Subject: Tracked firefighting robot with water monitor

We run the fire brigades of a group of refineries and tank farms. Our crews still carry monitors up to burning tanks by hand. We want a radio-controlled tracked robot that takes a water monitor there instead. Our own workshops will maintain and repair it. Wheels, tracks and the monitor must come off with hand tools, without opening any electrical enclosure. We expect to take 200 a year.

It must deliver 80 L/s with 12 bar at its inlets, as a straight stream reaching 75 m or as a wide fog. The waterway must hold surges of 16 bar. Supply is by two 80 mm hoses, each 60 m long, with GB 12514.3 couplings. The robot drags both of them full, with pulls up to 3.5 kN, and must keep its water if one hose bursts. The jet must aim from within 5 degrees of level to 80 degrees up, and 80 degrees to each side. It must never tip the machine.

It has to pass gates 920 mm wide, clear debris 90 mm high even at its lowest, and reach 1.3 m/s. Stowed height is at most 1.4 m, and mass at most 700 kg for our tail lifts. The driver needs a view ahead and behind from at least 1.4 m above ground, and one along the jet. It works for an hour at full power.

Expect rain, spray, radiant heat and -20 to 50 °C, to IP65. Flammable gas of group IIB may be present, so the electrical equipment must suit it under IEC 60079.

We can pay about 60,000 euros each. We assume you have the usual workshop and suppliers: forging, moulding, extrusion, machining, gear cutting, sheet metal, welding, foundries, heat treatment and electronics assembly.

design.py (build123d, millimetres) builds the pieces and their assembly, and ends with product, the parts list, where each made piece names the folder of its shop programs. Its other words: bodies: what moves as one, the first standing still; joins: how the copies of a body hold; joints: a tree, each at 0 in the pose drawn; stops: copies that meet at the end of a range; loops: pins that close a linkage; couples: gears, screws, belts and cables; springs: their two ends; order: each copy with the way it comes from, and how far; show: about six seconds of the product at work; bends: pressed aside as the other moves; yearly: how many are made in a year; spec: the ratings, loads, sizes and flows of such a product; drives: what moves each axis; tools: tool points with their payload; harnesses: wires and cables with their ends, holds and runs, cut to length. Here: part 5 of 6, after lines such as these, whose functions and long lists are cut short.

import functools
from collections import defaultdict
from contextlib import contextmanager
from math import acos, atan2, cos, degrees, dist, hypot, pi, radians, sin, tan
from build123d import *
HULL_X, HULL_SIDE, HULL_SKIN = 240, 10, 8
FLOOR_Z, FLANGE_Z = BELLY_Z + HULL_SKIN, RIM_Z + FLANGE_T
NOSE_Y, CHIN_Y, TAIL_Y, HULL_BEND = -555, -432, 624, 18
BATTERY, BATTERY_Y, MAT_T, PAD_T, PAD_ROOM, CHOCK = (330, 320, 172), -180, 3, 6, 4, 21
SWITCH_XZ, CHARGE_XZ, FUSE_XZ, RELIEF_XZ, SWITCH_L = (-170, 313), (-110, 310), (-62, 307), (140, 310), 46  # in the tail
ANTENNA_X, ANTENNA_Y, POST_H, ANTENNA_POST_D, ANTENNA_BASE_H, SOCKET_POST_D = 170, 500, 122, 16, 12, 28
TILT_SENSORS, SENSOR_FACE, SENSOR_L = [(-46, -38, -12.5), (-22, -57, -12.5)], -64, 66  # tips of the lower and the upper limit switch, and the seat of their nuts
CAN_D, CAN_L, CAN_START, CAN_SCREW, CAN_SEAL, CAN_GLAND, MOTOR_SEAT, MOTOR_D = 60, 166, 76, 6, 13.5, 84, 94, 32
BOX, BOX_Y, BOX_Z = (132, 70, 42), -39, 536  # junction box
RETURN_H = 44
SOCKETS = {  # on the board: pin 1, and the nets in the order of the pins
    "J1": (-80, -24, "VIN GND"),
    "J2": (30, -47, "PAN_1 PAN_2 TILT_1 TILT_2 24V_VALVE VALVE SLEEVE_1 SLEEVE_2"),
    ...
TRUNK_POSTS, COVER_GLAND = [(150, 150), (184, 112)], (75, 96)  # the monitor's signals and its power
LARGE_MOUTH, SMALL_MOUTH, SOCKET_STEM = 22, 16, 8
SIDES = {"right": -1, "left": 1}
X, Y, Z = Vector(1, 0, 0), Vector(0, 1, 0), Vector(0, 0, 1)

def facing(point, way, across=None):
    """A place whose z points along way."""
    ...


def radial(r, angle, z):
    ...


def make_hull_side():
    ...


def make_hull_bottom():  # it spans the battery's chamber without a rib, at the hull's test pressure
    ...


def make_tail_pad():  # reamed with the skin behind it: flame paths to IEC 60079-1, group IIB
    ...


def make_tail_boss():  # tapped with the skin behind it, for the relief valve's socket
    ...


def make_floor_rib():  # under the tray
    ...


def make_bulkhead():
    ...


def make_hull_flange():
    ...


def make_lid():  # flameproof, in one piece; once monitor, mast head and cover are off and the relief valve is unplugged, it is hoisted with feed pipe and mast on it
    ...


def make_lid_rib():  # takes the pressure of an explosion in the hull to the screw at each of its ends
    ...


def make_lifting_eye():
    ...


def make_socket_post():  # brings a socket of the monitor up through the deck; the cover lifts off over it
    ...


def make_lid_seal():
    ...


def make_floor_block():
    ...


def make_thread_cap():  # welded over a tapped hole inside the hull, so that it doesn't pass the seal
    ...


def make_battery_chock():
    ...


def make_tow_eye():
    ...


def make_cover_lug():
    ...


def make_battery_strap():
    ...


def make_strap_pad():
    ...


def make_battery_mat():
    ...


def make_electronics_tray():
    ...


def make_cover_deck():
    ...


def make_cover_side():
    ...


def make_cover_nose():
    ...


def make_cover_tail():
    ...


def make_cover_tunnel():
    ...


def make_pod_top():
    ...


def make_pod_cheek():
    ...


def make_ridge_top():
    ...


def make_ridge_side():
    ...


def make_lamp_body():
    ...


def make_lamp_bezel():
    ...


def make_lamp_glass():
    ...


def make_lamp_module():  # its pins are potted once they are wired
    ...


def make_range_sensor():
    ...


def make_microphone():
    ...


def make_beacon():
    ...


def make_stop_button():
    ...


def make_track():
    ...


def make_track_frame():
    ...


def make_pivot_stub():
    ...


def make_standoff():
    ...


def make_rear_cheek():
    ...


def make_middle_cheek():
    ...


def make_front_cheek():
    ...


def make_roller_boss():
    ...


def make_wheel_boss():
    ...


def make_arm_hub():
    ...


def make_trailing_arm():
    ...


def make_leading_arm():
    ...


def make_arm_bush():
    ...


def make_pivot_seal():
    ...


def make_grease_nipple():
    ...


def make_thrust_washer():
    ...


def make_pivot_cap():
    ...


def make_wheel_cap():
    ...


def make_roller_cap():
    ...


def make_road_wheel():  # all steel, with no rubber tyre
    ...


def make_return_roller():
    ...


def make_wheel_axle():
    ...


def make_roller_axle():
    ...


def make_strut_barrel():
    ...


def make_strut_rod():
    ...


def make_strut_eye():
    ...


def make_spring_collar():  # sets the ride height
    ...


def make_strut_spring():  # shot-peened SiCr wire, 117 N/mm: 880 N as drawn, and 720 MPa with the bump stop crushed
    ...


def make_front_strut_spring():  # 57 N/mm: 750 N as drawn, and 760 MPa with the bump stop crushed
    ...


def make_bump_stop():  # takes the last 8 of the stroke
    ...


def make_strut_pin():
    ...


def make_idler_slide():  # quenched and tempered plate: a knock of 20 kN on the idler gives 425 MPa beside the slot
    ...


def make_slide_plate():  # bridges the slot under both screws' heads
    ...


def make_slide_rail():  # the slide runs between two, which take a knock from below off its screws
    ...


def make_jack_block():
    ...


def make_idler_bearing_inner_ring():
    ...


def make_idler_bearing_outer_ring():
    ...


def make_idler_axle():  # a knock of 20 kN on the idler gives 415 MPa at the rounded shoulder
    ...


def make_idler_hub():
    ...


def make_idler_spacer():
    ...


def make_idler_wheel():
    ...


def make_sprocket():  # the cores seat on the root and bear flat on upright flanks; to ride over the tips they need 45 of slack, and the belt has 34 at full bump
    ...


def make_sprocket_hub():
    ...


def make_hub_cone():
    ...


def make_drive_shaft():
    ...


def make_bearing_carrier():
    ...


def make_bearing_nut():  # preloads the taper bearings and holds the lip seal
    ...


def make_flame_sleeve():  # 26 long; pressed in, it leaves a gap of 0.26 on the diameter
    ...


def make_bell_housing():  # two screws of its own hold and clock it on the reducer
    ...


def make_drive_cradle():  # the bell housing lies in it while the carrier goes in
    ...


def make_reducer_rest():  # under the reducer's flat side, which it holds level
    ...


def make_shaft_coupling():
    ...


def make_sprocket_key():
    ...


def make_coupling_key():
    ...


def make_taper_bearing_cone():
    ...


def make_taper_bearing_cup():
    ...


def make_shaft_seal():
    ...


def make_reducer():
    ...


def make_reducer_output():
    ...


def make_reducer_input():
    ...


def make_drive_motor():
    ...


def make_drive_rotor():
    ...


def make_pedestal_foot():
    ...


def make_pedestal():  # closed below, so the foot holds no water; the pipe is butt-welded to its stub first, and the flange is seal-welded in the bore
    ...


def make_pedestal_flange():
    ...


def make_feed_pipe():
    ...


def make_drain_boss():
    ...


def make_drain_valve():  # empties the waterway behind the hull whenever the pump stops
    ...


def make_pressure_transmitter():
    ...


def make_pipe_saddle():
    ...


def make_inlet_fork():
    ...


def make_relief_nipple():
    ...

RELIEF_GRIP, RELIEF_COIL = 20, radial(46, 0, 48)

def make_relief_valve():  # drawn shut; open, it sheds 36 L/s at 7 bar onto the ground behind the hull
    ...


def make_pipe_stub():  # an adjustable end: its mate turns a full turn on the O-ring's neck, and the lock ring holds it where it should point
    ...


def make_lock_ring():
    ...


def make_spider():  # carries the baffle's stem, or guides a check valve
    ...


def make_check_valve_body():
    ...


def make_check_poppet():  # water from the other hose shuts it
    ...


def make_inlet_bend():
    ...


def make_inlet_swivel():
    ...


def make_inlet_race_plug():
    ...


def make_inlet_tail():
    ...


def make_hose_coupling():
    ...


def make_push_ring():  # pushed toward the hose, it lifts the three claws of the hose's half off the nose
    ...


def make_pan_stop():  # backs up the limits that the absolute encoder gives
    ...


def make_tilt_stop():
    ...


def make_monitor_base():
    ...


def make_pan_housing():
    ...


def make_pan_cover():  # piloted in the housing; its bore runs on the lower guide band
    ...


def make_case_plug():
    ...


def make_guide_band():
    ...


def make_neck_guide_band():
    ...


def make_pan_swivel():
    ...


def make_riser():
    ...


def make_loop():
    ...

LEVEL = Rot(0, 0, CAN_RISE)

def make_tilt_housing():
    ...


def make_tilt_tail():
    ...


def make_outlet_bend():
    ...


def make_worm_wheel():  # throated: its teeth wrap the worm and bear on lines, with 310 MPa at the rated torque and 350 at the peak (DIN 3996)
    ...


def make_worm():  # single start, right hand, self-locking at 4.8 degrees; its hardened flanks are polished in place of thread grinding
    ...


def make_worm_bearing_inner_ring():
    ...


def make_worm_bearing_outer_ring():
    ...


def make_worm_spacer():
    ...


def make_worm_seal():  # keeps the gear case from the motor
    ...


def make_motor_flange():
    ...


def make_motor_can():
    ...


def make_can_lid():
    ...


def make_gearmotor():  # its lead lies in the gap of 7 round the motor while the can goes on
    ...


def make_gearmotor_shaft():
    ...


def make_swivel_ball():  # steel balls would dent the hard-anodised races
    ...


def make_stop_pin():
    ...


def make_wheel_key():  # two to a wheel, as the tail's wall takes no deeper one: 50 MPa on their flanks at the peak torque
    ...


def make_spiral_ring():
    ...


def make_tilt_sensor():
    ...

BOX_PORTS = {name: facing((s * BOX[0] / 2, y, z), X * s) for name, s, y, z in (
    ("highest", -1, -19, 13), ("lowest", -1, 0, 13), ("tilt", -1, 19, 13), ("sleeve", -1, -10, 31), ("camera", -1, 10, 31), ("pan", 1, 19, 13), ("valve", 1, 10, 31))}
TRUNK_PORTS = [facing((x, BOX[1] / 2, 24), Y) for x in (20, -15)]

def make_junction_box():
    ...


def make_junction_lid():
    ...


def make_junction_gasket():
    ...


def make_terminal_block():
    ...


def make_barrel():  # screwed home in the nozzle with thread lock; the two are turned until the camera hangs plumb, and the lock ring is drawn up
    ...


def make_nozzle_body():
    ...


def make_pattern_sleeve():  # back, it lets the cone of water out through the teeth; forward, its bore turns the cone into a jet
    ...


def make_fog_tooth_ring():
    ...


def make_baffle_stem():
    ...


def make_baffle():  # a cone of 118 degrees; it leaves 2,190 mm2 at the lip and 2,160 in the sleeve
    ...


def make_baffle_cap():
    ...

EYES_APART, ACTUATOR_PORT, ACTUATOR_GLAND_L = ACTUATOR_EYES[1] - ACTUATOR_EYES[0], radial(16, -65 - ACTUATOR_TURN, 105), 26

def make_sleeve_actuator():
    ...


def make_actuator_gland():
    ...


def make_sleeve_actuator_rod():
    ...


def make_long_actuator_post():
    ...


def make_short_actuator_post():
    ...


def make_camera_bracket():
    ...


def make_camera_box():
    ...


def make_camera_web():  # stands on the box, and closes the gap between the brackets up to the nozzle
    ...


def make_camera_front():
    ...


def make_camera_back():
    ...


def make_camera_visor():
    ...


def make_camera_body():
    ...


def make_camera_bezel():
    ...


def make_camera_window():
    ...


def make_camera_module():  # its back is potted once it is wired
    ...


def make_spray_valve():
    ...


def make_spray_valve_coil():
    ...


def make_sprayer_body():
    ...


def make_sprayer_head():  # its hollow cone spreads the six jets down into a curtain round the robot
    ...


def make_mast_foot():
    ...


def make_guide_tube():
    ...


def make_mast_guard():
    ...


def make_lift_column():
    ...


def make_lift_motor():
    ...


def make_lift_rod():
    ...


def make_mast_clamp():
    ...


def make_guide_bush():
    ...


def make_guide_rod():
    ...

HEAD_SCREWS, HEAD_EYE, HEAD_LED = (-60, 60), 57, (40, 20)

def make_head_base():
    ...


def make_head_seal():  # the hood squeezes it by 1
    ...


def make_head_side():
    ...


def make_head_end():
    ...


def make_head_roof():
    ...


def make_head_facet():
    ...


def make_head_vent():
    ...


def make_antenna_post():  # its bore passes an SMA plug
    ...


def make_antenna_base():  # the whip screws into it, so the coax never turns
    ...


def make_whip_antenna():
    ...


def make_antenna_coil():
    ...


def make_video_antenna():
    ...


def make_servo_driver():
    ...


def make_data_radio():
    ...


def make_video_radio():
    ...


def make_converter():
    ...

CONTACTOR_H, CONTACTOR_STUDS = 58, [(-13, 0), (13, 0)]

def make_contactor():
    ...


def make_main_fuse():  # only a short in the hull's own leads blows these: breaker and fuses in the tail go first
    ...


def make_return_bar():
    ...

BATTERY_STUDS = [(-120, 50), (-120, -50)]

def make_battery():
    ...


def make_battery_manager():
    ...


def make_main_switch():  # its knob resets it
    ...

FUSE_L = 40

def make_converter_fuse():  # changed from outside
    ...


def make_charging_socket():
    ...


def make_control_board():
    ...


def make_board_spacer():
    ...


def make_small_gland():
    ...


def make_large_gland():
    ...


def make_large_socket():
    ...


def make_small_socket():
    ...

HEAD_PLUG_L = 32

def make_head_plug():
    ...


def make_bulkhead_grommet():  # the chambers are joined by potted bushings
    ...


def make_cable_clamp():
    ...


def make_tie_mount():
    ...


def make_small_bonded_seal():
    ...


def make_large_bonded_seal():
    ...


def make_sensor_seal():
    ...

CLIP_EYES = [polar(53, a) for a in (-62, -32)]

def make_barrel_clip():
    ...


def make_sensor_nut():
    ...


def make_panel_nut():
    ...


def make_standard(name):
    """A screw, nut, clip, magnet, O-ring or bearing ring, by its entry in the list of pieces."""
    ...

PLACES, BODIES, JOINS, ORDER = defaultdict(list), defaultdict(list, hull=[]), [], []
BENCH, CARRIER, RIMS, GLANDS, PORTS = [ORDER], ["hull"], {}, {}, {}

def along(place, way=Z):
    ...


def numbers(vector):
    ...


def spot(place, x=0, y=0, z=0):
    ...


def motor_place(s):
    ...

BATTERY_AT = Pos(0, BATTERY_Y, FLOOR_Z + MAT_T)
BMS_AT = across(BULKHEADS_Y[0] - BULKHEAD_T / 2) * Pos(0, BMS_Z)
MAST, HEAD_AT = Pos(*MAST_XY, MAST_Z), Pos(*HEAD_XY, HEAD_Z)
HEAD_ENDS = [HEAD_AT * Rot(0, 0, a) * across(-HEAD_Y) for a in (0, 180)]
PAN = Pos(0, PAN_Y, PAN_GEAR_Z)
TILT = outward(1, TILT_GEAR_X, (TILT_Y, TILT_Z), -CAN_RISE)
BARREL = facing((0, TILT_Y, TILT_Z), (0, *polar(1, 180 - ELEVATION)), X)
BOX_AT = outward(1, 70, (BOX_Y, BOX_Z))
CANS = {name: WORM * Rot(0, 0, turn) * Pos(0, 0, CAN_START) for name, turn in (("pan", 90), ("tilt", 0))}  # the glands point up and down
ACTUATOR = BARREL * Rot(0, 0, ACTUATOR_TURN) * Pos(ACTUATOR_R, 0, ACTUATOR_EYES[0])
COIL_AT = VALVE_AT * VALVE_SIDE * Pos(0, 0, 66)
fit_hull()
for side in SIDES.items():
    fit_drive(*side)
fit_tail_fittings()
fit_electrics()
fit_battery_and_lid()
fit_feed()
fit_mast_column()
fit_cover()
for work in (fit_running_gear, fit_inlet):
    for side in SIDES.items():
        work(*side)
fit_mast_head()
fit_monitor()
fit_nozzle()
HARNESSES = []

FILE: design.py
COLOURS = "white brown green yellow grey pink blue red black violet orange turquoise white-green brown-green white-yellow yellow-brown white-grey grey-brown".split()
HEAVY = {"+": "16 mm2 red silicone", "-": "16 mm2 black silicone"}


def end(on, by, at, out, row=None, **words):
    return {"on": on, "by": by, "at": numbers(at), "out": numbers(Vector(out).normalized()), **({} if row is None else {"row": numbers(row)}), **words}


def lead(on, place, pitch=1, by="lead"):
    return end(on, by, place.position, along(place), along(place, X), pitch=pitch)


def plug(ref):
    return {"board": "Control board-1", "ref": ref, "keyed": "label"}


def outer_plug(port, by, **words):
    place = place_of(PORTS[port])
    return end(PORTS[port], by, spot(place, z=LARGE_MOUTH if by.startswith("M23") else SMALL_MOUTH), along(place), along(place, X), keyed="its insert's coding", **words)


def potted(name):
    """The lead at the back of a bulkhead socket."""
    return lead(name, place_of(name) * facing((0, 0, -SOCKET_STEM), -Z))


def nets_of(ref):
    return SOCKETS[ref][2].split()


def place_of(name):
    kind, number = name.rsplit("-", 1)
    return PLACES[kind][int(number) - 1]


def gripped(name, **words):
    return {"by": name, "at": spot(place_of(name), z=8), "along": numbers(along(place_of(name))), **words}


def clamped(name):
    return {"by": name, "at": spot(place_of(name), 11, 0, 12), "along": [0, 0, 1]}


def tied(number, d):
    name = f"Tie mount-{number}"
    return {"tie": name, "at": spot(place_of(name), z=5.2 + d / 2), "along": numbers(along(place_of(name), X))}


def stud(name, x, y, z, out, m=6):
    return end(name, f"ring M{m}", spot(place_of(name), x, y, z), out, Z)


def terminal(port, trunk=False):
    """The terminals that face a port of the junction box."""
    place = BOX_AT * port * Pos(0, 0, -29 if trunk else 32 - BOX[0] / 2)
    return end("Terminal block-1", "spring", place.position, along(place), X if trunk else Z, pitch=2.5, after="Terminal block-1")


def single_run(name, after, way, **words):
    """A harness without branches, from end a to end b."""
    holds = {f"h{k}": stop for k, stop in enumerate(way[1:-1], 1) if isinstance(stop, dict)}
    via = ["a", *[f"h{k}" if isinstance(stop, dict) else stop for k, stop in enumerate(way[1:-1], 1)], "b"]
    HARNESSES.append({"name": name, **({"after": after} if after else {}), "ends": {"a": way[0], "b": way[-1]}, "holds": holds, "runs": [{"via": via, **words}]})
    return HARNESSES[-1]


def wires(name, after, cores, *way, **words):
    single_run(name, after, way, **words)["wires"] = [[net, f"a.{k}", f"b.{k}", size, amps] for k, (net, size, amps) in enumerate(cores, 1)]


def cable(name, after, kind, d, nets, amps, *way, motor_cores="", **words):
    cores = [[net, str(k), str(k), *((f"{COLOURS[k - 1]} {motor_cores}".strip(), amps) if net[-2:] in ("_1", "_2") else (COLOURS[k - 1], min(amps, 0.4)))] for k, net in enumerate(nets, 1)]
    single_run(name, after, way, **words)["cables"] = [{"kind": kind, "d": d, "from": "a", "to": "b", **({"cores": cores} if cores else {"amps": amps})}]


def power(name, net, amps, *way):
    wires(f"Power, {name}", "@strap 2", [(net, HEAVY[net[-1]], amps)], *way)


def wire_supply():
    top, fitted = BATTERY[2], "@strap 2"
    switch = [end("Main switch-1", "ferrule", (SWITCH_XZ[0] + x, TAIL_Y - HULL_SKIN - SWITCH_L, SWITCH_XZ[1]), -Y) for x in (-16, 4, 21)]
    fuse = [end("Converter fuse-1", "spade 6.3", (FUSE_XZ[0] + x, TAIL_Y - HULL_SKIN - FUSE_L, FUSE_XZ[1]), -Y, Z) for x in (-6, 6)]
    manager = [end("Battery manager-1", "ring M6", spot(BMS_AT, x, 35, 14), out, Z) for x, out in ((-65, -X - Y), (-25, -Y))]
    power("battery to fuse", "BAT+", 90, stud("Battery-1", *BATTERY_STUDS[0], top, -X, 8), 345, [-180, -118, 320], [-198, -60, 302], [-198, 5, 300], [-204, 44, 282], [-212, 54, 222], stud("Main fuse-1", 0, -25, 24, -X))
    power("fuse to switch", "FUSED+", 90, stud("Main fuse-1", 0, 25, 24, Y - X), 195, [-214, 165, 222], tied(1, 7.6), 195, tied(2, 7.6), 136, [-200, 520, 306], switch[0])
    power("switch to contactor", "ON+", 90, switch[1], 448, [-165, 440, 305], [-170, 300, 280], [-165, 200, 240], stud("Contactor-1", *CONTACTOR_STUDS[0], CONTACTOR_H, Y - X))
    wires("Converter tap", fitted, [("ON+", "2.5 mm2 red silicone", 7)], switch[2], 150, [-135, 515, 322], [-85, 510, 320], fuse[0])
    power("right driver", "DRIVE+", 42, stud("Contactor-1", *CONTACTOR_STUDS[1], CONTACTOR_H, Y), 155, [-125, 230, 228], stud("Servo driver-1", 14, -64, 60, -Y))
    power("left driver", "DRIVE+", 42, stud("Contactor-1", *CONTACTOR_STUDS[1], CONTACTOR_H, X), 325, [-20, 185, 228], [60, 218, 230], [135, 240, 230], stud("Servo driver-2", -14, -64, 60, -Y))
    power("right return", "PACK-", 42, stud("Return bar-1", 0, 22, RETURN_H, -X), 245, [-170, 125, 216], [-186, 220, 218], stud("Servo driver-1", -14, -64, 60, -Y))
    power("left return", "PACK-", 42, stud("Return bar-1", 0, 22, RETURN_H, X), 405, [-52, 130, 214], [0, 186, 214], [80, 204, 214], [160, 230, 222], stud("Servo driver-2", 14, -64, 60, -Y))
    power("battery to manager", "BAT-", 90, stud("Battery-1", *BATTERY_STUDS[1], top, -X, 8), 360, [-180, -242, 320], [-198, -300, 302], [-198, -365, 300], [-175, -412, 300], [-110, -415, 301], manager[0])
    power("manager to return bar", "PACK-", 90, manager[1], 760, [-60, -440, 292], [-165, -430, 272], [-198, -365, 268], [-198, 5, 268], [-180, 42, 255], [-150, 50, 222], stud("Return bar-1", 0, -22, RETURN_H, -X))
    for name, ends, fork, way, tails, nets, size, amps in (
            ("Charging", [end("Charging socket-1", "solder", spot(place_of("Charging socket-1"), z=-20), -Y, X, pitch=8), stud("Main fuse-1", 18, 25, 24, X), stud("Return bar-1", 0, 0, RETURN_H, -X)],
             {"at": [-135, 130, 275], "along": [0, 1, 0]}, [485, [-118, 400, 300]], ([120], [100]), ("CHARGE+", "PACK-"), 6, 20),
            ("Converter feed", [lead("Converter-1", place_of("Converter-1") * facing((-14, -46, 38), Z, X), 5), fuse[1], stud("Return bar-1", 0, 0, RETURN_H, X)],
             {"at": [-80, 84, 250], "along": [1, 0, 0]}, [53], ([530, [-100, 120, 250], [-100, 230, 295], [-100, 330, 302], [-70, 450, 300]], [52]), ("CONVERTER+", "PACK-"), 2.5, 7)):
        HARNESSES.append({"name": name, "after": fitted, "ends": dict(zip(("unit", "plus", "minus"), ends)), "holds": {"fork": fork}, "runs": [["unit", *way, "fork"], ["fork", *tails[0], "plus"], ["fork", *tails[1], "minus"]],
                          "wires": [[nets[0], "unit.1", "plus.1", f"{size} mm2 red silicone", amps], [nets[1], "unit.2", "minus.1", f"{size} mm2 black silicone", amps]]})
    wires("Board supply", fitted, [("VIN", "AWG14 red silicone", 12), ("GND", "AWG14 black silicone", 12)], lead("Converter-1", place_of("Converter-1") * facing((18, -46, 38), Z, Y), 4), 105, [-6, 82, 238], plug("J1"))
    cable("Balance lead", fitted, "16x0.14 cable", 7, [], 0.1, lead("Battery-1", BATTERY_AT * facing((120, 0, top + 7), X)), 410, [180, -195, 322], [198, -290, 302], [198, -365, 300], [175, -412, 285], [130, -395, 266],
          end("Battery manager-1", "JST PHD 2x8", spot(BMS_AT, 85, 0, 16), X, Z))


def wire_drives():
    fitted = "@strap 2"
    for k, (side, s) in enumerate(SIDES.items(), 1):
        driver, motor, x = f"Servo driver-{k}", f"Drive motor-{k}", lambda *p: [s * p[0], *p[1:]]
        at, box = place_of(driver), motor_place(s) * Pos(0, 63, -140)
        wires(f"Phases, {side}", fitted, [(f"{phase} {side}", f"6 mm2 {colour} silicone", 42) for phase, colour in zip("UVW", ("yellow", "green", "blue"))],
              lead(motor, box * facing((-s * 20, 0, 0), X * -s, Z), 8), 145, x(145, 335, 290), end(driver, "ferrule", spot(at, 0, -8, 68), Z, Y, pitch=10))
        cable(f"Feedback, {side}", fitted, "8x0.25 screened cable", 6, [f"{net} {side}" for net in ("5V", "0V", "A", "B", "Z", "HEAT", "BRAKE+", "BRAKE-")], 0.4,
              lead(motor, box * Pos(0, 0, 25)), 205, x(85, 400, 302), x(145, 425, 292), end(driver, "Micro-Fit 2x4", spot(at, 0, 50, 68), Z, Y))
    cable("Bus, right", fitted, "2x2x0.25 twisted pair cable", 5, nets_of("J7"), 0.1, plug("J7"), 335, [35, 165, 252], [-60, 205, 250], [-122, 262, 208], end("Servo driver-1", "Micro-Fit 2x2", spot(place_of("Servo driver-1"), 12, -83, 42), -Y, X))
    cable("Bus, left", fitted, "2x2x0.25 twisted pair cable", 5, nets_of("J8"), 0.1, plug("J8"), 180, [172, 180, 238], [182, 240, 210], end("Servo driver-2", "Micro-Fit 2x2", spot(place_of("Servo driver-2"), 12, -83, 42), -Y, X))
    wires("Contactor coil", fitted, [("STOP", "AWG22 red", 0.3), ("RUN", "AWG22 blue", 0.3)], plug("J9"), 145, [-10, 137, 232], [-60, 135, 226], lead("Contactor-1", place_of("Contactor-1") * facing((25, -14, 50), X, Y), 3), cover="twisted")
    cable("Data radio", fitted, "4x0.25 cable", 5, nets_of("J10"), 0.4, plug("J10"), 235, [12, 165, 240], [-45, 208, 205], end("Data radio-1", "Micro-Fit 2x2", spot(place_of("Data radio-1"), 34, -20, 14), X, Y))
    cable("Video radio", fitted, "5x2x0.14 screened cable", 5, nets_of("J11"), 0.4, plug("J11"), 210, [112, 160, 242], [72, 185, 200], [90, 212, 182], end("Video radio-1", "Micro-Fit 2x5", spot(place_of("Video radio-1"), -34, -20, 14), -X, Y))
    cable("Relief tail", fitted, "2x0.5 cable", 5, nets_of("J14"), 0.4, plug("J14"), 610, [205, 130, 250], [205, 250, 290], [170, 380, 316], [140, 520, 312], potted(PORTS["relief"]))
    cable("Relief valve", "@feed pipe", "2x0.5 cable", 5, nets_of("J14"), 0.4, outer_plug("relief", "M12 4"), 80, lead("Relief valve-1", place_of("Relief valve-1") * RELIEF_COIL * Pos(0, 0, 42)))


def wire_lid():
    """Sockets and antenna bases are screwed into the lid on the bench, and their leads get their housings there. They are plugged in while the lid stands on its props over the hull."""
    fitted = GLANDS["cover"]
    for k, (radio, s) in enumerate((("Data radio-1", -1), ("Video radio-1", 1)), 1):
        cable(f"Aerial {k}", fitted, "coax", 2.8, [], 0.3, end(radio, "SMA", spot(place_of(radio), s * 18, -41, 14), -Y), 780, [s * 200, 160, 180], [s * 216, 200, 170], [s * 216, 400, 165], [s * 216, 440, 200], [s * 216, 380, 235],
              [s * 205, 400, 270], [s * 185, 470, 288], [s * 174, 502, 305], [s * ANTENNA_X, ANTENNA_Y, FLANGE_Z], potted(f"Antenna base-{k}"))
    for port, ref, kind, d, amps, *way in (
            ("power", "J2", "8x0.5", 7.5, 3.3, 630, [70, 38, 262], [-10, 60, 262], [-25, 120, 265], [40, 135, 272], [130, 115, 285], [*TRUNK_POSTS[1], FLANGE_Z]),
            ("signals", "J3", "9x2x0.14 screened", 6, 0.2, 570, [185, 200, 262], [180, 280, 268], [120, 280, 300], [118, 210, 300], [*TRUNK_POSTS[0], FLANGE_Z]),
            ("mast", "J4", "6x0.34", 5, 1.7, 440, [30, 150, 280], [-50, 150, 285], [-65, 195, 290], [-10, 205, 295], [50, 180, 300]),
            ("cameras", "J5", "4x2x0.14 twisted pair", 5, 0.2, 460, [85, 205, 262], [10, 230, 285], [-15, 310, 298], [30, 345, 300], [75, 300, 305]),
            ("pressure", "J13", "3x0.25", 4.5, 0.1, 440, [120, 92, 250], [30, 92, 255], [10, 70, 300], [60, 52, 312])):
        cable(f"Lid, {port}", fitted, f"{kind} cable", d, nets_of(ref), amps, {**plug(ref), "fitted_in_place": True}, *way, potted(PORTS[port]))

def wire_monitor():
    for name, ref, k, kind, pins, amps, arch in (("power", "J2", 1, "8x0.5", 8, 3.3, [150, 25, 740]), ("signals", "J3", 0, "9x2x0.14 screened", 19, 0.2, [125, 70, 730])):
        cable(f"Monitor {name}", None, f"{kind} grey robot cable", 7.5, nets_of(ref), amps, outer_plug(name, f"M23 {pins}"), 440, arch, gripped(GLANDS["trunks"][k]), 35, terminal(TRUNK_PORTS[k], True))

    def branch_cable(name, port, nets, amps, *way, lay=None, mm2=0.34, screen="", **words):
        cable(name, None, f"{lay or len(nets.split())}x{mm2} white robot cable{screen}", 6, nets.split(), amps, terminal(BOX_PORTS[port]), 40, gripped(GLANDS[port]), *way, **words)

    def into_can(k, name, axis):
        can = axis * CANS[name]
        return gripped(GLANDS[f"{name} can"]), 20.5, lead(f"Gearmotor-{k}", can * radial(MOTOR_D / 2, 0, CAN_GLAND))

    aiming = "{0}_1 {0}_2 5V_{0} GND {0}_CLOCK_A {0}_CLOCK_B {0}_DATA_A {0}_DATA_B".format
    paired = {"lay": "4x2", "mm2": 0.08, "motor_cores": "0.34 mm2", "screen": ", hybrid, with a heavier screened motor pair"}
    branch_cable("Pan motor", "pan", aiming("PAN"), 3.3, 385, [50, 92, 560], [-60, 88, 600], [-135, 50, 628], *into_can(1, "pan", PAN), **paired)
    branch_cable("Spray valve", "valve", "24V_VALVE VALVE", 0.4, 385, [65, 104, 555], [-70, 85, 615], [-148, 55, 655], lead("Spray valve coil-1", COIL_AT * facing((0, 56, 16), Y)))
    branch_cable("Tilt motor", "tilt", aiming("TILT"), 3.3, 440, [72, -190, 550], [30, -250, 550], [-30, -295, 572], [-90, -325, 630], [-120, -320, 700], *into_can(2, "tilt", TILT), **paired)
    for k, (port, tip, way) in enumerate(zip(("lowest", "highest"), TILT_SENSORS, ([[84, -200, 528], [10, -275, 535], [-85, -325, 590]], [[82, -205, 506], [0, -262, 516], [-100, -300, 572]])), 1):
        branch_cable(f"Tilt sensor, {port}", port, f"12V_MONITOR GND {port.upper()}", 0.1, 370, *way, lead(f"Tilt sensor-{k}", TILT * LEVEL * facing(tip, -X) * Pos(0, 0, SENSOR_L)))
    eyes = [{"by": "Barrel clip-1", "at": spot(place_of("Barrel clip-1"), *eye, 4), "along": numbers(along(BARREL))} for eye in CLIP_EYES]
    branch_cable("Nozzle camera", "camera", "12V_MONITOR GND VIDEO_1A VIDEO_1B", 0.2, 378, [100, -190, 560], [60, -225, 620], eyes[0], 167, gripped(GLANDS["camera back"]), 64,
                 lead("Camera module-3", place_of("Camera module-3") * facing((0, 0, -6), -Z)), lay="2x2")
    branch_cable("Sleeve actuator", "sleeve", "SLEEVE_1 SLEEVE_2 5V_POT GND SLEEVE_POT", 0.5, 393, [125, -195, 545], [95, -235, 630], eyes[1], 187, tied(7, 6),
                 215, [84, -560, 795], [98, -572, 840], lead("Actuator gland-1", ACTUATOR * ACTUATOR_PORT * Pos(0, 0, ACTUATOR_GLAND_L)))
    cable("Pressure", "@feed pipe", "3x0.25 cable", 6, nets_of("J13"), 0.1, outer_plug("pressure", "M12 4"), 160, [140, 25, 452], [155, -15, 448],
          lead("Pressure transmitter-1", place_of("Pressure transmitter-1") * Pos(0, 0, 45)))


def wire_mast():
    cable("Mast actuator", "Lift column-1", "6x0.34 cable", 6, nets_of("J4"), 1.7, outer_plug("mast", "M12 8"), 150, [88, 195, 450], [110, 225, 436], lead("Lift motor-1", MAST * facing((-23, -50, 65), -X)))
    cores = nets_of("J5")
    cable("Head cameras", "Lift column-1", "4x2x0.14 twisted pair black robot cable", 6, cores, 0.2, outer_plug("cameras", "M12 8"), 400, [100, 300, 445], [135, 375, 400], [195, 400, 400], [219, 397, 450],
          clamped("Cable clamp-1"), 411, clamped("Cable clamp-2"), 135, [219, 371, 1022], clamped("Cable clamp-3"), 778, [219, 345, 690], [216, 303, 635], [212, 262, 690],
          end(PORTS["head"], "M12 8", spot(place_of("Head plug-1"), z=HEAD_PLUG_L), -Z, drawn="Head plug-1", after="@head base"))
    eyes = {f"eye{k}": lead(f"Camera module-{k + 1}", place * facing((0, HEAD_EYE, -38), -Z), 2.8, "solder") for k, place in enumerate(HEAD_ENDS)}
    HARNESSES.append({
        "name": "Head", "after": "@head base", "ends": {"socket": potted(PORTS["head"]), **eyes}, "holds": {"fork": {"at": spot(HEAD_AT, 38, -40, 32), "along": [0, 1, 0], "body": "mast"}},
        "runs": [["socket", 56, "fork"], *[{"via": ["fork", 115, spot(HEAD_AT, 12, 30 * k - 15, 52), eye], "cover": "twisted"} for k, eye in enumerate(eyes)]],
        "wires": [[net, f"socket.{k + 1}", f"eye{k // 4}.{k % 4 + 1}", f"0.14 mm2 {COLOURS[k]}", 0.2] for k, net in enumerate(cores)]})


def wire_cover():
    nets, size = nets_of("J6")[:-1], lambda net: "AWG24 " + {"12V_COVER": "red", "GND": "black"}.get(net, "white")
    inline = lambda out, mate: {"by": "M23 19", "at": [205, -90, 390], "out": [0, out, 0], "row": [1, 0, 0], "mates": mate, "fitted_in_place": True}  # sealed, IP67
    cable("Cover tail", GLANDS["cover"], "18x0.14 cable", 7.5, nets, 0.3, {**plug("J6"), "fitted_in_place": True}, 460, [10, 36, 285], [-60, 45, 295], [-80, 100, 300], [-30, 118, 302], [35, 105, 302],
          gripped(GLANDS["cover"]), 265, [105, 88, 425], [152, 42, 388], [195, 5, 388], inline(1, "Cover.plug"))
    back = lambda name, z, by="lead": lead(name, place_of(name) * facing((0, 0, z), -Z), 2 if by == "lead" else 8, by)
    loads = {"lamp1": (back("Lamp module-1", -4, "solder"), 2), "lamp2": (back("Lamp module-2", -4, "solder"), 2), "range1": (back("Range sensor-1", -30), 3), "range2": (back("Range sensor-2", -30), 3),
             "sound": (back("Microphone-1", -30), 3), "beacon": (back("Beacon-1", -20), 2), "stop": (back("Stop button-1", -24), 2)}
    pins = [f"{name}.{k + 1}" for name, (_, count) in loads.items() for k in range(count)]
    HARNESSES.append({
        "name": "Cover", "after": "Tie mount-6", "ends": {"plug": inline(-1, "Cover tail.b"), **{name: load for name, (load, _) in loads.items()}},
        "holds": {"middle": tied(3, 7), "front": tied(4, 6), "deck": tied(5, 4), "stern": tied(6, 4), "nose": {"at": [20, -430, 408], "along": [0, 1, 0]}},
        "runs": [*[{"via": via, "cover": "tape"} for via in (["plug", 185, "middle"], ["middle", 175, "front", 135, "nose"], ["middle", 445, [172, -250, 470], [192, -200, 470], "deck", 335, "stern"])],
                 *[["nose", length, name] for name, length in zip(loads, (175, 145, 120, 110, 105))], ["stern", 210, [185, 550, 368], "stop"], ["stern", 480, [90, 555, 365], [0, 565, 360], [-190, 572, 368], "beacon"]],
        "wires": [[net, f"plug.{k}", pin, size(net), 0.3] for k, (net, pin) in enumerate(zip(nets, pins), 1)]})


for work in (wire_supply, wire_drives, wire_lid, wire_monitor, wire_mast, wire_cover):
    work()

if __name__ == "__main__":
    assembly = Compound(children=[
        *[place * make_hull_bottom() for place in PLACES["Hull bottom"]],  # Hull bottom
        *[place * make_floor_block() for place in PLACES["Floor block"]],  # Floor block
        *[place * make_tow_eye() for place in PLACES["Tow eye"]],  # Tow eye
        *[place * make_tail_pad() for place in PLACES["Tail pad"]],  # Tail pad
        *[place * make_tail_boss() for place in PLACES["Tail boss"]],  # Tail boss
        *[place * make_floor_rib() for place in PLACES["Floor rib"]],  # Floor rib
        *[place * make_battery_chock() for place in PLACES["Battery chock"]],  # Battery chock
        *[place * make_drive_cradle() for place in PLACES["Drive cradle"]],  # Drive cradle
        *[place * make_reducer_rest() for place in PLACES["Reducer rest"]],  # Reducer rest
        *[place * make_hull_side() for place in PLACES["Hull side"]],  # Hull side
        *[place * make_thread_cap() for place in PLACES["Thread cap"]],  # Thread cap
        *[place * make_bulkhead() for place in PLACES["Bulkhead"]],  # Bulkhead
        *[place * make_hull_flange() for place in PLACES["Hull flange"]],  # Hull flange
        *[place * make_tie_mount() for place in PLACES["Tie mount"]],  # Tie mount
        *[place * make_bulkhead_grommet() for place in PLACES["Bulkhead grommet"]],  # Bulkhead grommet
        *[place * make_reducer() for place in PLACES["Reducer"]],  # Reducer
        *[place * make_reducer_output() for place in PLACES["Reducer output"]],  # Reducer output
        *[place * make_reducer_input() for place in PLACES["Reducer input"]],  # Reducer input
        *[place * make_shaft_coupling() for place in PLACES["Shaft coupling"]],  # Shaft coupling
        *[place * make_bell_housing() for place in PLACES["Bell housing"]],  # Bell housing
        *[place * make_standard("Bell screw, thread lock") for place in PLACES["Bell screw, thread lock"]],  # Bell screw, thread lock
        *[place * make_bearing_carrier() for place in PLACES["Bearing carrier"]],  # Bearing carrier
        *[place * make_flame_sleeve() for place in PLACES["Flame sleeve"]],  # Flame sleeve
        *[place * make_taper_bearing_cup() for place in PLACES["Taper bearing cup"]],  # Taper bearing cup
        *[place * make_drive_shaft() for place in PLACES["Drive shaft"]],  # Drive shaft
        *[place * make_taper_bearing_cone() for place in PLACES["Taper bearing cone"]],  # Taper bearing cone
        *[place * make_sprocket_key() for place in PLACES["Sprocket key"]],  # Sprocket key
        *[place * make_coupling_key() for place in PLACES["Coupling key"]],  # Coupling key
        *[place * make_standard("O-ring 67x3 NBR") for place in PLACES["O-ring 67x3 NBR"]],  # O-ring 67x3 NBR
        *[place * make_bearing_nut() for place in PLACES["Bearing nut"]],  # Bearing nut
        *[place * make_standard("Nut lock screw, thread lock") for place in PLACES["Nut lock screw, thread lock"]],  # Nut lock screw, thread lock
        *[place * make_shaft_seal() for place in PLACES["Shaft seal"]],  # Shaft seal
        *[place * make_standard("O-ring 118x3 EPDM") for place in PLACES["O-ring 118x3 EPDM"]],  # O-ring 118x3 EPDM
        *[place * make_small_bonded_seal() for place in PLACES["Small bonded seal"]],  # Small bonded seal
        *[place * make_standard("Carrier screw, thread lock") for place in PLACES["Carrier screw, thread lock"]],  # Carrier screw, thread lock
        *[place * make_main_switch() for place in PLACES["Main switch"]],  # Main switch
        *[place * make_standard("O-ring 25x2 EPDM") for place in PLACES["O-ring 25x2 EPDM"]],  # O-ring 25x2 EPDM
        *[place * make_panel_nut() for place in PLACES["Panel nut"]],  # Panel nut
        *[place * make_charging_socket() for place in PLACES["Charging socket"]],  # Charging socket
        *[place * make_converter_fuse() for place in PLACES["Converter fuse"]],  # Converter fuse
        *[place * make_small_socket() for place in PLACES["Small socket"]],  # Small socket
        *[place * make_electronics_tray() for place in PLACES["Electronics tray"]],  # Electronics tray
        *[place * make_standard("Floor screw, thread lock") for place in PLACES["Floor screw, thread lock"]],  # Floor screw, thread lock
        *[place * make_drive_motor() for place in PLACES["Drive motor"]],  # Drive motor
        *[place * make_drive_rotor() for place in PLACES["Drive rotor"]],  # Drive rotor
        *[place * make_standard("Motor screw, thread lock") for place in PLACES["Motor screw, thread lock"]],  # Motor screw, thread lock
        *[place * make_servo_driver() for place in PLACES["Servo driver"]],  # Servo driver
        *[place * make_data_radio() for place in PLACES["Data radio"]],  # Data radio
        *[place * make_video_radio() for place in PLACES["Video radio"]],  # Video radio
        *[place * make_converter() for place in PLACES["Converter"]],  # Converter
        *[place * make_contactor() for place in PLACES["Contactor"]],  # Contactor
        *[place * make_main_fuse() for place in PLACES["Main fuse"]],  # Main fuse
        *[place * make_return_bar() for place in PLACES["Return bar"]],  # Return bar
        *[place * make_standard("Unit screw, thread lock") for place in PLACES["Unit screw, thread lock"]],  # Unit screw, thread lock
        *[place * make_board_spacer() for place in PLACES["Board spacer"]],  # Board spacer
        *[place * make_control_board() for place in PLACES["Control board"]],  # Control board
        *[place * make_standard("Board screw, thread lock") for place in PLACES["Board screw, thread lock"]],  # Board screw, thread lock
        *[place * make_battery_manager() for place in PLACES["Battery manager"]],  # Battery manager
        *[place * make_standard("Manager screw, thread lock") for place in PLACES["Manager screw, thread lock"]],  # Manager screw, thread lock
        *[place * make_battery_mat() for place in PLACES["Battery mat"]],  # Battery mat
        *[place * make_battery() for place in PLACES["Battery"]],  # Battery
        *[place * make_battery_strap() for place in PLACES["Battery strap"]],  # Battery strap
        *[place * make_strap_pad() for place in PLACES["Strap pad"]],  # Strap pad
        *[place * make_lid() for place in PLACES["Lid"]],  # Lid
        *[place * make_cover_lug() for place in PLACES["Cover lug"]],  # Cover lug
        *[place * make_antenna_post() for place in PLACES["Antenna post"]],  # Antenna post
        *[place * make_socket_post() for place in PLACES["Socket post"]],  # Socket post
        *[place * make_lid_rib() for place in PLACES["Lid rib"]],  # Lid rib
        *[place * make_lid_seal() for place in PLACES["Lid seal"]],  # Lid seal
        *[place * make_lifting_eye() for place in PLACES["Lifting eye"]],  # Lifting eye
        *[place * make_antenna_base() for place in PLACES["Antenna base"]],  # Antenna base
        *[place * make_large_socket() for place in PLACES["Large socket"]],  # Large socket
        *[place * make_large_gland() for place in PLACES["Large gland"]],  # Large gland
        *[place * make_standard("Lid screw, thread lock") for place in PLACES["Lid screw, thread lock"]],  # Lid screw, thread lock
        *[place * make_pedestal() for place in PLACES["Pedestal"]],  # Pedestal
        *[place * make_feed_pipe() for place in PLACES["Feed pipe"]],  # Feed pipe
        *[place * make_pedestal_foot() for place in PLACES["Pedestal foot"]],  # Pedestal foot
        *[place * make_drain_boss() for place in PLACES["Drain boss"]],  # Drain boss
        *[place * make_pedestal_flange() for place in PLACES["Pedestal flange"]],  # Pedestal flange
        *[place * make_pipe_saddle() for place in PLACES["Pipe saddle"]],  # Pipe saddle
        *[place * make_inlet_fork() for place in PLACES["Inlet fork"]],  # Inlet fork
        *[place * make_pipe_stub() for place in PLACES["Pipe stub"]],  # Pipe stub
        *[place * make_relief_nipple() for place in PLACES["Relief nipple"]],  # Relief nipple
        *[place * make_relief_valve() for place in PLACES["Relief valve"]],  # Relief valve
        *[place * make_drain_valve() for place in PLACES["Drain valve"]],  # Drain valve
        *[place * make_pressure_transmitter() for place in PLACES["Pressure transmitter"]],  # Pressure transmitter
        *[place * make_standard("Pedestal screw, thread lock") for place in PLACES["Pedestal screw, thread lock"]],  # Pedestal screw, thread lock
        *[place * make_standard("Saddle screw, thread lock") for place in PLACES["Saddle screw, thread lock"]],  # Saddle screw, thread lock
        *[place * make_mast_foot() for place in PLACES["Mast foot"]],  # Mast foot
        *[place * make_guide_tube() for place in PLACES["Guide tube"]],  # Guide tube
        *[place * make_mast_guard() for place in PLACES["Mast guard"]],  # Mast guard
        *[place * make_cable_clamp() for place in PLACES["Cable clamp"]],  # Cable clamp
        *[place * make_standard("Clamp screw, thread lock") for place in PLACES["Clamp screw, thread lock"]],  # Clamp screw, thread lock
        *[place * make_lift_rod() for place in PLACES["Lift rod"]],  # Lift rod
        *[place * make_lift_column() for place in PLACES["Lift column"]],  # Lift column
        *[place * make_lift_motor() for place in PLACES["Lift motor"]],  # Lift motor
        *[place * make_standard("Lift screw, thread lock") for place in PLACES["Lift screw, thread lock"]],  # Lift screw, thread lock
        *[place * make_cover_deck() for place in PLACES["Cover deck"]],  # Cover deck
        *[place * make_cover_side() for place in PLACES["Cover side"]],  # Cover side
        *[place * make_cover_nose() for place in PLACES["Cover nose"]],  # Cover nose
        *[place * make_cover_tunnel() for place in PLACES["Cover tunnel"]],  # Cover tunnel
        *[place * make_cover_tail() for place in PLACES["Cover tail"]],  # Cover tail
        *[place * make_pod_top() for place in PLACES["Pod top"]],  # Pod top
        *[place * make_pod_cheek() for place in PLACES["Pod cheek"]],  # Pod cheek
        *[place * make_ridge_side() for place in PLACES["Ridge side"]],  # Ridge side
        *[place * make_ridge_top() for place in PLACES["Ridge top"]],  # Ridge top
        *[place * make_lamp_body() for place in PLACES["Lamp body"]],  # Lamp body
        *[place * make_lamp_module() for place in PLACES["Lamp module"]],  # Lamp module
        *[place * make_lamp_glass() for place in PLACES["Lamp glass"]],  # Lamp glass
        *[place * make_lamp_bezel() for place in PLACES["Lamp bezel"]],  # Lamp bezel
        *[place * make_range_sensor() for place in PLACES["Range sensor"]],  # Range sensor
        *[place * make_microphone() for place in PLACES["Microphone"]],  # Microphone
        *[place * make_sensor_nut() for place in PLACES["Sensor nut"]],  # Sensor nut
        *[place * make_beacon() for place in PLACES["Beacon"]],  # Beacon
        *[place * make_stop_button() for place in PLACES["Stop button"]],  # Stop button
        *[place * make_standard("Cover screw, thread lock") for place in PLACES["Cover screw, thread lock"]],  # Cover screw, thread lock
        *[place * make_whip_antenna() for place in PLACES["Whip antenna"]],  # Whip antenna
        *[place * make_antenna_coil() for place in PLACES["Antenna coil"]],  # Antenna coil
        *[place * make_video_antenna() for place in PLACES["Video antenna"]],  # Video antenna
        *[place * make_track_frame() for place in PLACES["Track frame"]],  # Track frame
        *[place * make_pivot_stub() for place in PLACES["Pivot stub"]],  # Pivot stub
        *[place * make_jack_block() for place in PLACES["Jack block"]],  # Jack block
        *[place * make_slide_rail() for place in PLACES["Slide rail"]],  # Slide rail
        *[place * make_standoff() for place in PLACES["Standoff"]],  # Standoff
        *[place * make_rear_cheek() for place in PLACES["Rear cheek"]],  # Rear cheek
        *[place * make_roller_boss() for place in PLACES["Roller boss"]],  # Roller boss
        *[place * make_middle_cheek() for place in PLACES["Middle cheek"]],  # Middle cheek
        *[place * make_front_cheek() for place in PLACES["Front cheek"]],  # Front cheek
        *[place * make_standard("Bearing 6002 inner ring") for place in PLACES["Bearing 6002 inner ring"]],  # Bearing 6002 inner ring
        *[place * make_standard("Bearing 6002 outer ring") for place in PLACES["Bearing 6002 outer ring"]],  # Bearing 6002 outer ring
        *[place * make_roller_axle() for place in PLACES["Roller axle"]],  # Roller axle
        *[place * make_return_roller() for place in PLACES["Return roller"]],  # Return roller
        *[place * make_standard("Roller nut, thread lock") for place in PLACES["Roller nut, thread lock"]],  # Roller nut, thread lock
        *[place * make_roller_cap() for place in PLACES["Roller cap"]],  # Roller cap
        *[place * make_standard("Roller cap screw, thread lock") for place in PLACES["Roller cap screw, thread lock"]],  # Roller cap screw, thread lock
        *[place * make_standard("Frame screw, thread lock") for place in PLACES["Frame screw, thread lock"]],  # Frame screw, thread lock
        *[place * make_idler_slide() for place in PLACES["Idler slide"]],  # Idler slide
        *[place * make_idler_axle() for place in PLACES["Idler axle"]],  # Idler axle
        *[place * make_slide_plate() for place in PLACES["Slide plate"]],  # Slide plate
        *[place * make_standard("Slide screw, thread lock") for place in PLACES["Slide screw, thread lock"]],  # Slide screw, thread lock
        *[place * make_pivot_seal() for place in PLACES["Pivot seal"]],  # Pivot seal
        *[place * make_trailing_arm() for place in PLACES["Trailing arm"]],  # Trailing arm
        *[place * make_arm_hub() for place in PLACES["Arm hub"]],  # Arm hub
        *[place * make_wheel_boss() for place in PLACES["Wheel boss"]],  # Wheel boss
        *[place * make_arm_bush() for place in PLACES["Arm bush"]],  # Arm bush
        *[place * make_grease_nipple() for place in PLACES["Grease nipple"]],  # Grease nipple
        *[place * make_standard("Bearing 6204 inner ring") for place in PLACES["Bearing 6204 inner ring"]],  # Bearing 6204 inner ring
        *[place * make_standard("Bearing 6204 outer ring") for place in PLACES["Bearing 6204 outer ring"]],  # Bearing 6204 outer ring
        *[place * make_wheel_axle() for place in PLACES["Wheel axle"]],  # Wheel axle
        *[place * make_road_wheel() for place in PLACES["Road wheel"]],  # Road wheel
        *[place * make_standard("Wheel nut, thread lock") for place in PLACES["Wheel nut, thread lock"]],  # Wheel nut, thread lock
        *[place * make_wheel_cap() for place in PLACES["Wheel cap"]],  # Wheel cap
        *[place * make_standard("Wheel cap screw, thread lock") for place in PLACES["Wheel cap screw, thread lock"]],  # Wheel cap screw, thread lock
        *[place * make_thrust_washer() for place in PLACES["Thrust washer"]],  # Thrust washer
        *[place * make_standard("Pivot screw, thread lock") for place in PLACES["Pivot screw, thread lock"]],  # Pivot screw, thread lock
        *[place * make_pivot_cap() for place in PLACES["Pivot cap"]],  # Pivot cap
        *[place * make_standard("Pivot cap screw, thread lock") for place in PLACES["Pivot cap screw, thread lock"]],  # Pivot cap screw, thread lock
        *[place * make_strut_rod() for place in PLACES["Strut rod"]],  # Strut rod
        *[place * make_strut_barrel() for place in PLACES["Strut barrel"]],  # Strut barrel
        *[place * make_spring_collar() for place in PLACES["Spring collar"]],  # Spring collar
        *[place * make_bump_stop() for place in PLACES["Bump stop"]],  # Bump stop
        *[place * make_strut_spring() for place in PLACES["Strut spring"]],  # Strut spring
        *[place * make_strut_eye() for place in PLACES["Strut eye"]],  # Strut eye
        *[place * make_strut_pin() for place in PLACES["Strut pin"]],  # Strut pin
        *[place * make_standard("Strut pin clip") for place in PLACES["Strut pin clip"]],  # Strut pin clip
        *[place * make_leading_arm() for place in PLACES["Leading arm"]],  # Leading arm
        *[place * make_front_strut_spring() for place in PLACES["Front strut spring"]],  # Front strut spring
        *[place * make_idler_hub() for place in PLACES["Idler hub"]],  # Idler hub
        *[place * make_idler_wheel() for place in PLACES["Idler wheel"]],  # Idler wheel
        *[place * make_standard("Idler screw, thread lock") for place in PLACES["Idler screw, thread lock"]],  # Idler screw, thread lock
        *[place * make_idler_bearing_inner_ring() for place in PLACES["Idler bearing inner ring"]],  # Idler bearing inner ring
        *[place * make_idler_bearing_outer_ring() for place in PLACES["Idler bearing outer ring"]],  # Idler bearing outer ring
        *[place * make_idler_spacer() for place in PLACES["Idler spacer"]],  # Idler spacer
        *[place * make_standard("Idler nut, thread lock") for place in PLACES["Idler nut, thread lock"]],  # Idler nut, thread lock
        *[place * make_standard("Idler cap screw, thread lock") for place in PLACES["Idler cap screw, thread lock"]],  # Idler cap screw, thread lock
        *[place * make_standard("Jack screw") for place in PLACES["Jack screw"]],  # Jack screw
        *[place * make_standard("Jack lock nut") for place in PLACES["Jack lock nut"]],  # Jack lock nut
        *[place * make_sprocket_hub() for place in PLACES["Sprocket hub"]],  # Sprocket hub
        *[place * make_sprocket() for place in PLACES["Sprocket"]],  # Sprocket
        *[place * make_standard("Sprocket screw, thread lock") for place in PLACES["Sprocket screw, thread lock"]],  # Sprocket screw, thread lock
        *[place * make_standard("O-ring 50x2 EPDM") for place in PLACES["O-ring 50x2 EPDM"]],  # O-ring 50x2 EPDM
        *[place * make_hub_cone() for place in PLACES["Hub cone"]],  # Hub cone
        *[place * make_large_bonded_seal() for place in PLACES["Large bonded seal"]],  # Large bonded seal
        *[place * make_standard("Hub screw, thread lock") for place in PLACES["Hub screw, thread lock"]],  # Hub screw, thread lock
        *[place * make_track() for place in PLACES["Track"]],  # Track
        *[place * make_lock_ring() for place in PLACES["Lock ring"]],  # Lock ring
        *[place * make_standard("O-ring 77x3 EPDM") for place in PLACES["O-ring 77x3 EPDM"]],  # O-ring 77x3 EPDM
        *[place * make_check_valve_body() for place in PLACES["Check valve body"]],  # Check valve body
        *[place * make_inlet_bend() for place in PLACES["Inlet bend"]],  # Inlet bend
        *[place * make_inlet_swivel() for place in PLACES["Inlet swivel"]],  # Inlet swivel
        *[place * make_check_poppet() for place in PLACES["Check poppet"]],  # Check poppet
        *[place * make_spider() for place in PLACES["Spider"]],  # Spider
        *[place * make_inlet_tail() for place in PLACES["Inlet tail"]],  # Inlet tail
        *[place * make_standard("O-ring 80x3 EPDM") for place in PLACES["O-ring 80x3 EPDM"]],  # O-ring 80x3 EPDM
        *[place * make_swivel_ball() for place in PLACES["Swivel ball"]],  # Swivel ball
        *[place * make_inlet_race_plug() for place in PLACES["Inlet race plug"]],  # Inlet race plug
        *[place * make_push_ring() for place in PLACES["Push ring"]],  # Push ring
        *[place * make_hose_coupling() for place in PLACES["Hose coupling"]],  # Hose coupling
        *[place * make_mast_clamp() for place in PLACES["Mast clamp"]],  # Mast clamp
        *[place * make_standard("Mast clamp screw, thread lock") for place in PLACES["Mast clamp screw, thread lock"]],  # Mast clamp screw, thread lock
        *[place * make_guide_bush() for place in PLACES["Guide bush"]],  # Guide bush
        *[place * make_head_base() for place in PLACES["Head base"]],  # Head base
        *[place * make_head_seal() for place in PLACES["Head seal"]],  # Head seal
        *[place * make_guide_rod() for place in PLACES["Guide rod"]],  # Guide rod
        *[place * make_standard("Head screw, thread lock") for place in PLACES["Head screw, thread lock"]],  # Head screw, thread lock
        *[place * make_head_plug() for place in PLACES["Head plug"]],  # Head plug
        *[place * make_head_roof() for place in PLACES["Head roof"]],  # Head roof
        *[place * make_head_end() for place in PLACES["Head end"]],  # Head end
        *[place * make_head_side() for place in PLACES["Head side"]],  # Head side
        *[place * make_head_facet() for place in PLACES["Head facet"]],  # Head facet
        *[place * make_camera_body() for place in PLACES["Camera body"]],  # Camera body
        *[place * make_camera_module() for place in PLACES["Camera module"]],  # Camera module
        *[place * make_camera_window() for place in PLACES["Camera window"]],  # Camera window
        *[place * make_camera_bezel() for place in PLACES["Camera bezel"]],  # Camera bezel
        *[place * make_head_vent() for place in PLACES["Head vent"]],  # Head vent
        *[place * make_standard("Hood screw, thread lock") for place in PLACES["Hood screw, thread lock"]],  # Hood screw, thread lock
        *[place * make_standard("O-ring 84x3 EPDM") for place in PLACES["O-ring 84x3 EPDM"]],  # O-ring 84x3 EPDM
        *[place * make_monitor_base() for place in PLACES["Monitor base"]],  # Monitor base
        *[place * make_standard("Base screw, thread lock") for place in PLACES["Base screw, thread lock"]],  # Base screw, thread lock
        *[place * make_standard("O-ring 87x3 EPDM") for place in PLACES["O-ring 87x3 EPDM"]],  # O-ring 87x3 EPDM
        *[place * make_neck_guide_band() for place in PLACES["Neck guide band"]],  # Neck guide band
        *[place * make_pan_cover() for place in PLACES["Pan cover"]],  # Pan cover
        *[place * make_pan_stop() for place in PLACES["Pan stop"]],  # Pan stop
        *[place * make_standard("Pan stop screw, thread lock") for place in PLACES["Pan stop screw, thread lock"]],  # Pan stop screw, thread lock
        *[place * make_standard("O-ring 128x1.5 EPDM") for place in PLACES["O-ring 128x1.5 EPDM"]],  # O-ring 128x1.5 EPDM
        *[place * make_wheel_key() for place in PLACES["Wheel key"]],  # Wheel key
        *[place * make_worm_wheel() for place in PLACES["Worm wheel"]],  # Worm wheel
        *[place * make_stop_pin() for place in PLACES["Stop pin"]],  # Stop pin
        *[place * make_spiral_ring() for place in PLACES["Spiral ring"]],  # Spiral ring
        *[place * make_guide_band() for place in PLACES["Guide band"]],  # Guide band
        *[place * make_standard("O-ring 82x2 EPDM") for place in PLACES["O-ring 82x2 EPDM"]],  # O-ring 82x2 EPDM
        *[place * make_pan_housing() for place in PLACES["Pan housing"]],  # Pan housing
        *[place * make_worm_bearing_inner_ring() for place in PLACES["Worm bearing inner ring"]],  # Worm bearing inner ring
        *[place * make_worm_bearing_outer_ring() for place in PLACES["Worm bearing outer ring"]],  # Worm bearing outer ring
        *[place * make_standard("Pan cover screw, thread lock") for place in PLACES["Pan cover screw, thread lock"]],  # Pan cover screw, thread lock
        *[place * make_standard("O-ring 106x1.5 EPDM") for place in PLACES["O-ring 106x1.5 EPDM"]],  # O-ring 106x1.5 EPDM
        *[place * make_pan_swivel() for place in PLACES["Pan swivel"]],  # Pan swivel
        *[place * make_riser() for place in PLACES["Riser"]],  # Riser
        *[place * make_loop() for place in PLACES["Loop"]],  # Loop
        *[place * make_spray_valve() for place in PLACES["Spray valve"]],  # Spray valve
        *[place * make_tilt_stop() for place in PLACES["Tilt stop"]],  # Tilt stop
        *[place * make_standard("Tilt stop screw, thread lock") for place in PLACES["Tilt stop screw, thread lock"]],  # Tilt stop screw, thread lock
        *[place * make_standard("Swivel flange screw, thread lock") for place in PLACES["Swivel flange screw, thread lock"]],  # Swivel flange screw, thread lock
        *[place * make_standard("Race plug, thread lock") for place in PLACES["Race plug, thread lock"]],  # Race plug, thread lock
        *[place * make_case_plug() for place in PLACES["Case plug"]],  # Case plug
        *[place * make_worm() for place in PLACES["Worm"]],  # Worm
        *[place * make_worm_spacer() for place in PLACES["Worm spacer"]],  # Worm spacer
        *[place * make_motor_flange() for place in PLACES["Motor flange"]],  # Motor flange
        *[place * make_gearmotor() for place in PLACES["Gearmotor"]],  # Gearmotor
        *[place * make_gearmotor_shaft() for place in PLACES["Gearmotor shaft"]],  # Gearmotor shaft
        *[place * make_standard("Gearmotor screw, thread lock") for place in PLACES["Gearmotor screw, thread lock"]],  # Gearmotor screw, thread lock
        *[place * make_worm_seal() for place in PLACES["Worm seal"]],  # Worm seal
        *[place * make_standard("O-ring 48.6x2 EPDM") for place in PLACES["O-ring 48.6x2 EPDM"]],  # O-ring 48.6x2 EPDM
        *[place * make_standard("O-ring 46x1.5 EPDM") for place in PLACES["O-ring 46x1.5 EPDM"]],  # O-ring 46x1.5 EPDM
        *[place * make_standard("Motor flange screw, thread lock") for place in PLACES["Motor flange screw, thread lock"]],  # Motor flange screw, thread lock
        *[place * make_motor_can() for place in PLACES["Motor can"]],  # Motor can
        *[place * make_standard("O-ring 52x2 EPDM") for place in PLACES["O-ring 52x2 EPDM"]],  # O-ring 52x2 EPDM
        *[place * make_can_lid() for place in PLACES["Black can lid"]],  # Black can lid
        *[place * make_standard("Can screw, thread lock") for place in PLACES["Can screw, thread lock"]],  # Can screw, thread lock
        *[place * make_small_gland() for place in PLACES["Small gland"]],  # Small gland
        *[place * make_tilt_housing() for place in PLACES["Tilt housing"]],  # Tilt housing
        *[place * make_tilt_tail() for place in PLACES["Tilt tail"]],  # Tilt tail
        *[place * make_outlet_bend() for place in PLACES["Outlet bend"]],  # Outlet bend
        *[place * make_standard("Limit magnet") for place in PLACES["Limit magnet"]],  # Limit magnet
        *[place * make_standard("Tilt flange screw, thread lock") for place in PLACES["Tilt flange screw, thread lock"]],  # Tilt flange screw, thread lock
        *[place * make_can_lid() for place in PLACES["Can lid"]],  # Can lid
        *[place * make_tilt_sensor() for place in PLACES["Tilt sensor"]],  # Tilt sensor
        *[place * make_standard("Sensor lock nut, thread lock") for place in PLACES["Sensor lock nut, thread lock"]],  # Sensor lock nut, thread lock
        *[place * make_sensor_seal() for place in PLACES["Sensor seal"]],  # Sensor seal
        *[place * make_junction_box() for place in PLACES["Junction box"]],  # Junction box
        *[place * make_standard("Box screw, thread lock") for place in PLACES["Box screw, thread lock"]],  # Box screw, thread lock
        *[place * make_terminal_block() for place in PLACES["Terminal block"]],  # Terminal block
        *[place * make_standard("Terminal screw, thread lock") for place in PLACES["Terminal screw, thread lock"]],  # Terminal screw, thread lock

        *[place * make_junction_gasket() for place in PLACES["Junction gasket"]],  # Junction gasket
        *[place * make_junction_lid() for place in PLACES["Junction lid"]],  # Junction lid
        *[place * make_standard("Box lid screw, thread lock") for place in PLACES["Box lid screw, thread lock"]],  # Box lid screw, thread lock
        *[place * make_spray_valve_coil() for place in PLACES["Spray valve coil"]],  # Spray valve coil
        *[place * make_standard("Coil nut") for place in PLACES["Coil nut"]],  # Coil nut
        *[place * make_sprayer_body() for place in PLACES["Sprayer body"]],  # Sprayer body
        *[place * make_sprayer_head() for place in PLACES["Sprayer head"]],  # Sprayer head
        *[place * make_barrel() for place in PLACES["Barrel"]],  # Barrel
        *[place * make_barrel_clip() for place in PLACES["Barrel clip"]],  # Barrel clip
        *[place * make_nozzle_body() for place in PLACES["Nozzle body"]],  # Nozzle body
        *[place * make_baffle_stem() for place in PLACES["Baffle stem"]],  # Baffle stem
        *[place * make_standard("Stem screw, thread lock") for place in PLACES["Stem screw, thread lock"]],  # Stem screw, thread lock
        *[place * make_standard("O-ring 79.5x3 EPDM, silicone greased") for place in PLACES["O-ring 79.5x3 EPDM, silicone greased"]],  # O-ring 79.5x3 EPDM, silicone greased
        *[place * make_pattern_sleeve() for place in PLACES["Pattern sleeve"]],  # Pattern sleeve
        *[place * make_fog_tooth_ring() for place in PLACES["Fog tooth ring"]],  # Fog tooth ring
        *[place * make_standard("Tooth ring screw, thread lock") for place in PLACES["Tooth ring screw, thread lock"]],  # Tooth ring screw, thread lock
        *[place * make_standard("Sleeve guide screw, thread lock") for place in PLACES["Sleeve guide screw, thread lock"]],  # Sleeve guide screw, thread lock
        *[place * make_baffle() for place in PLACES["Baffle"]],  # Baffle
        *[place * make_baffle_cap() for place in PLACES["Baffle cap"]],  # Baffle cap
        *[place * make_standard("Baffle screw, thread lock") for place in PLACES["Baffle screw, thread lock"]],  # Baffle screw, thread lock
        *[place * make_long_actuator_post() for place in PLACES["Long actuator post"]],  # Long actuator post
        *[place * make_short_actuator_post() for place in PLACES["Short actuator post"]],  # Short actuator post
        *[place * make_sleeve_actuator_rod() for place in PLACES["Sleeve actuator rod"]],  # Sleeve actuator rod
        *[place * make_sleeve_actuator() for place in PLACES["Sleeve actuator"]],  # Sleeve actuator
        *[place * make_actuator_gland() for place in PLACES["Actuator gland"]],  # Actuator gland
        *[place * make_standard("Rear eye screw, thread lock") for place in PLACES["Rear eye screw, thread lock"]],  # Rear eye screw, thread lock
        *[place * make_standard("Front eye screw, thread lock") for place in PLACES["Front eye screw, thread lock"]],  # Front eye screw, thread lock
        *[place * make_camera_box() for place in PLACES["Camera box"]],  # Camera box
        *[place * make_camera_front() for place in PLACES["Camera front"]],  # Camera front
        *[place * make_camera_visor() for place in PLACES["Camera visor"]],  # Camera visor
        *[place * make_camera_web() for place in PLACES["Camera web"]],  # Camera web
        *[place * make_camera_back() for place in PLACES["Camera back"]],  # Camera back
        *[place * make_standard("Camera back screw, thread lock") for place in PLACES["Camera back screw, thread lock"]],  # Camera back screw, thread lock
        *[place * make_camera_bracket() for place in PLACES["Camera bracket"]],  # Camera bracket
        *[place * make_standard("Bracket screw, thread lock") for place in PLACES["Bracket screw, thread lock"]],  # Bracket screw, thread lock
        *[place * make_standard("Camera side screw, thread lock") for place in PLACES["Camera side screw, thread lock"]],  # Camera side screw, thread lock
    ])
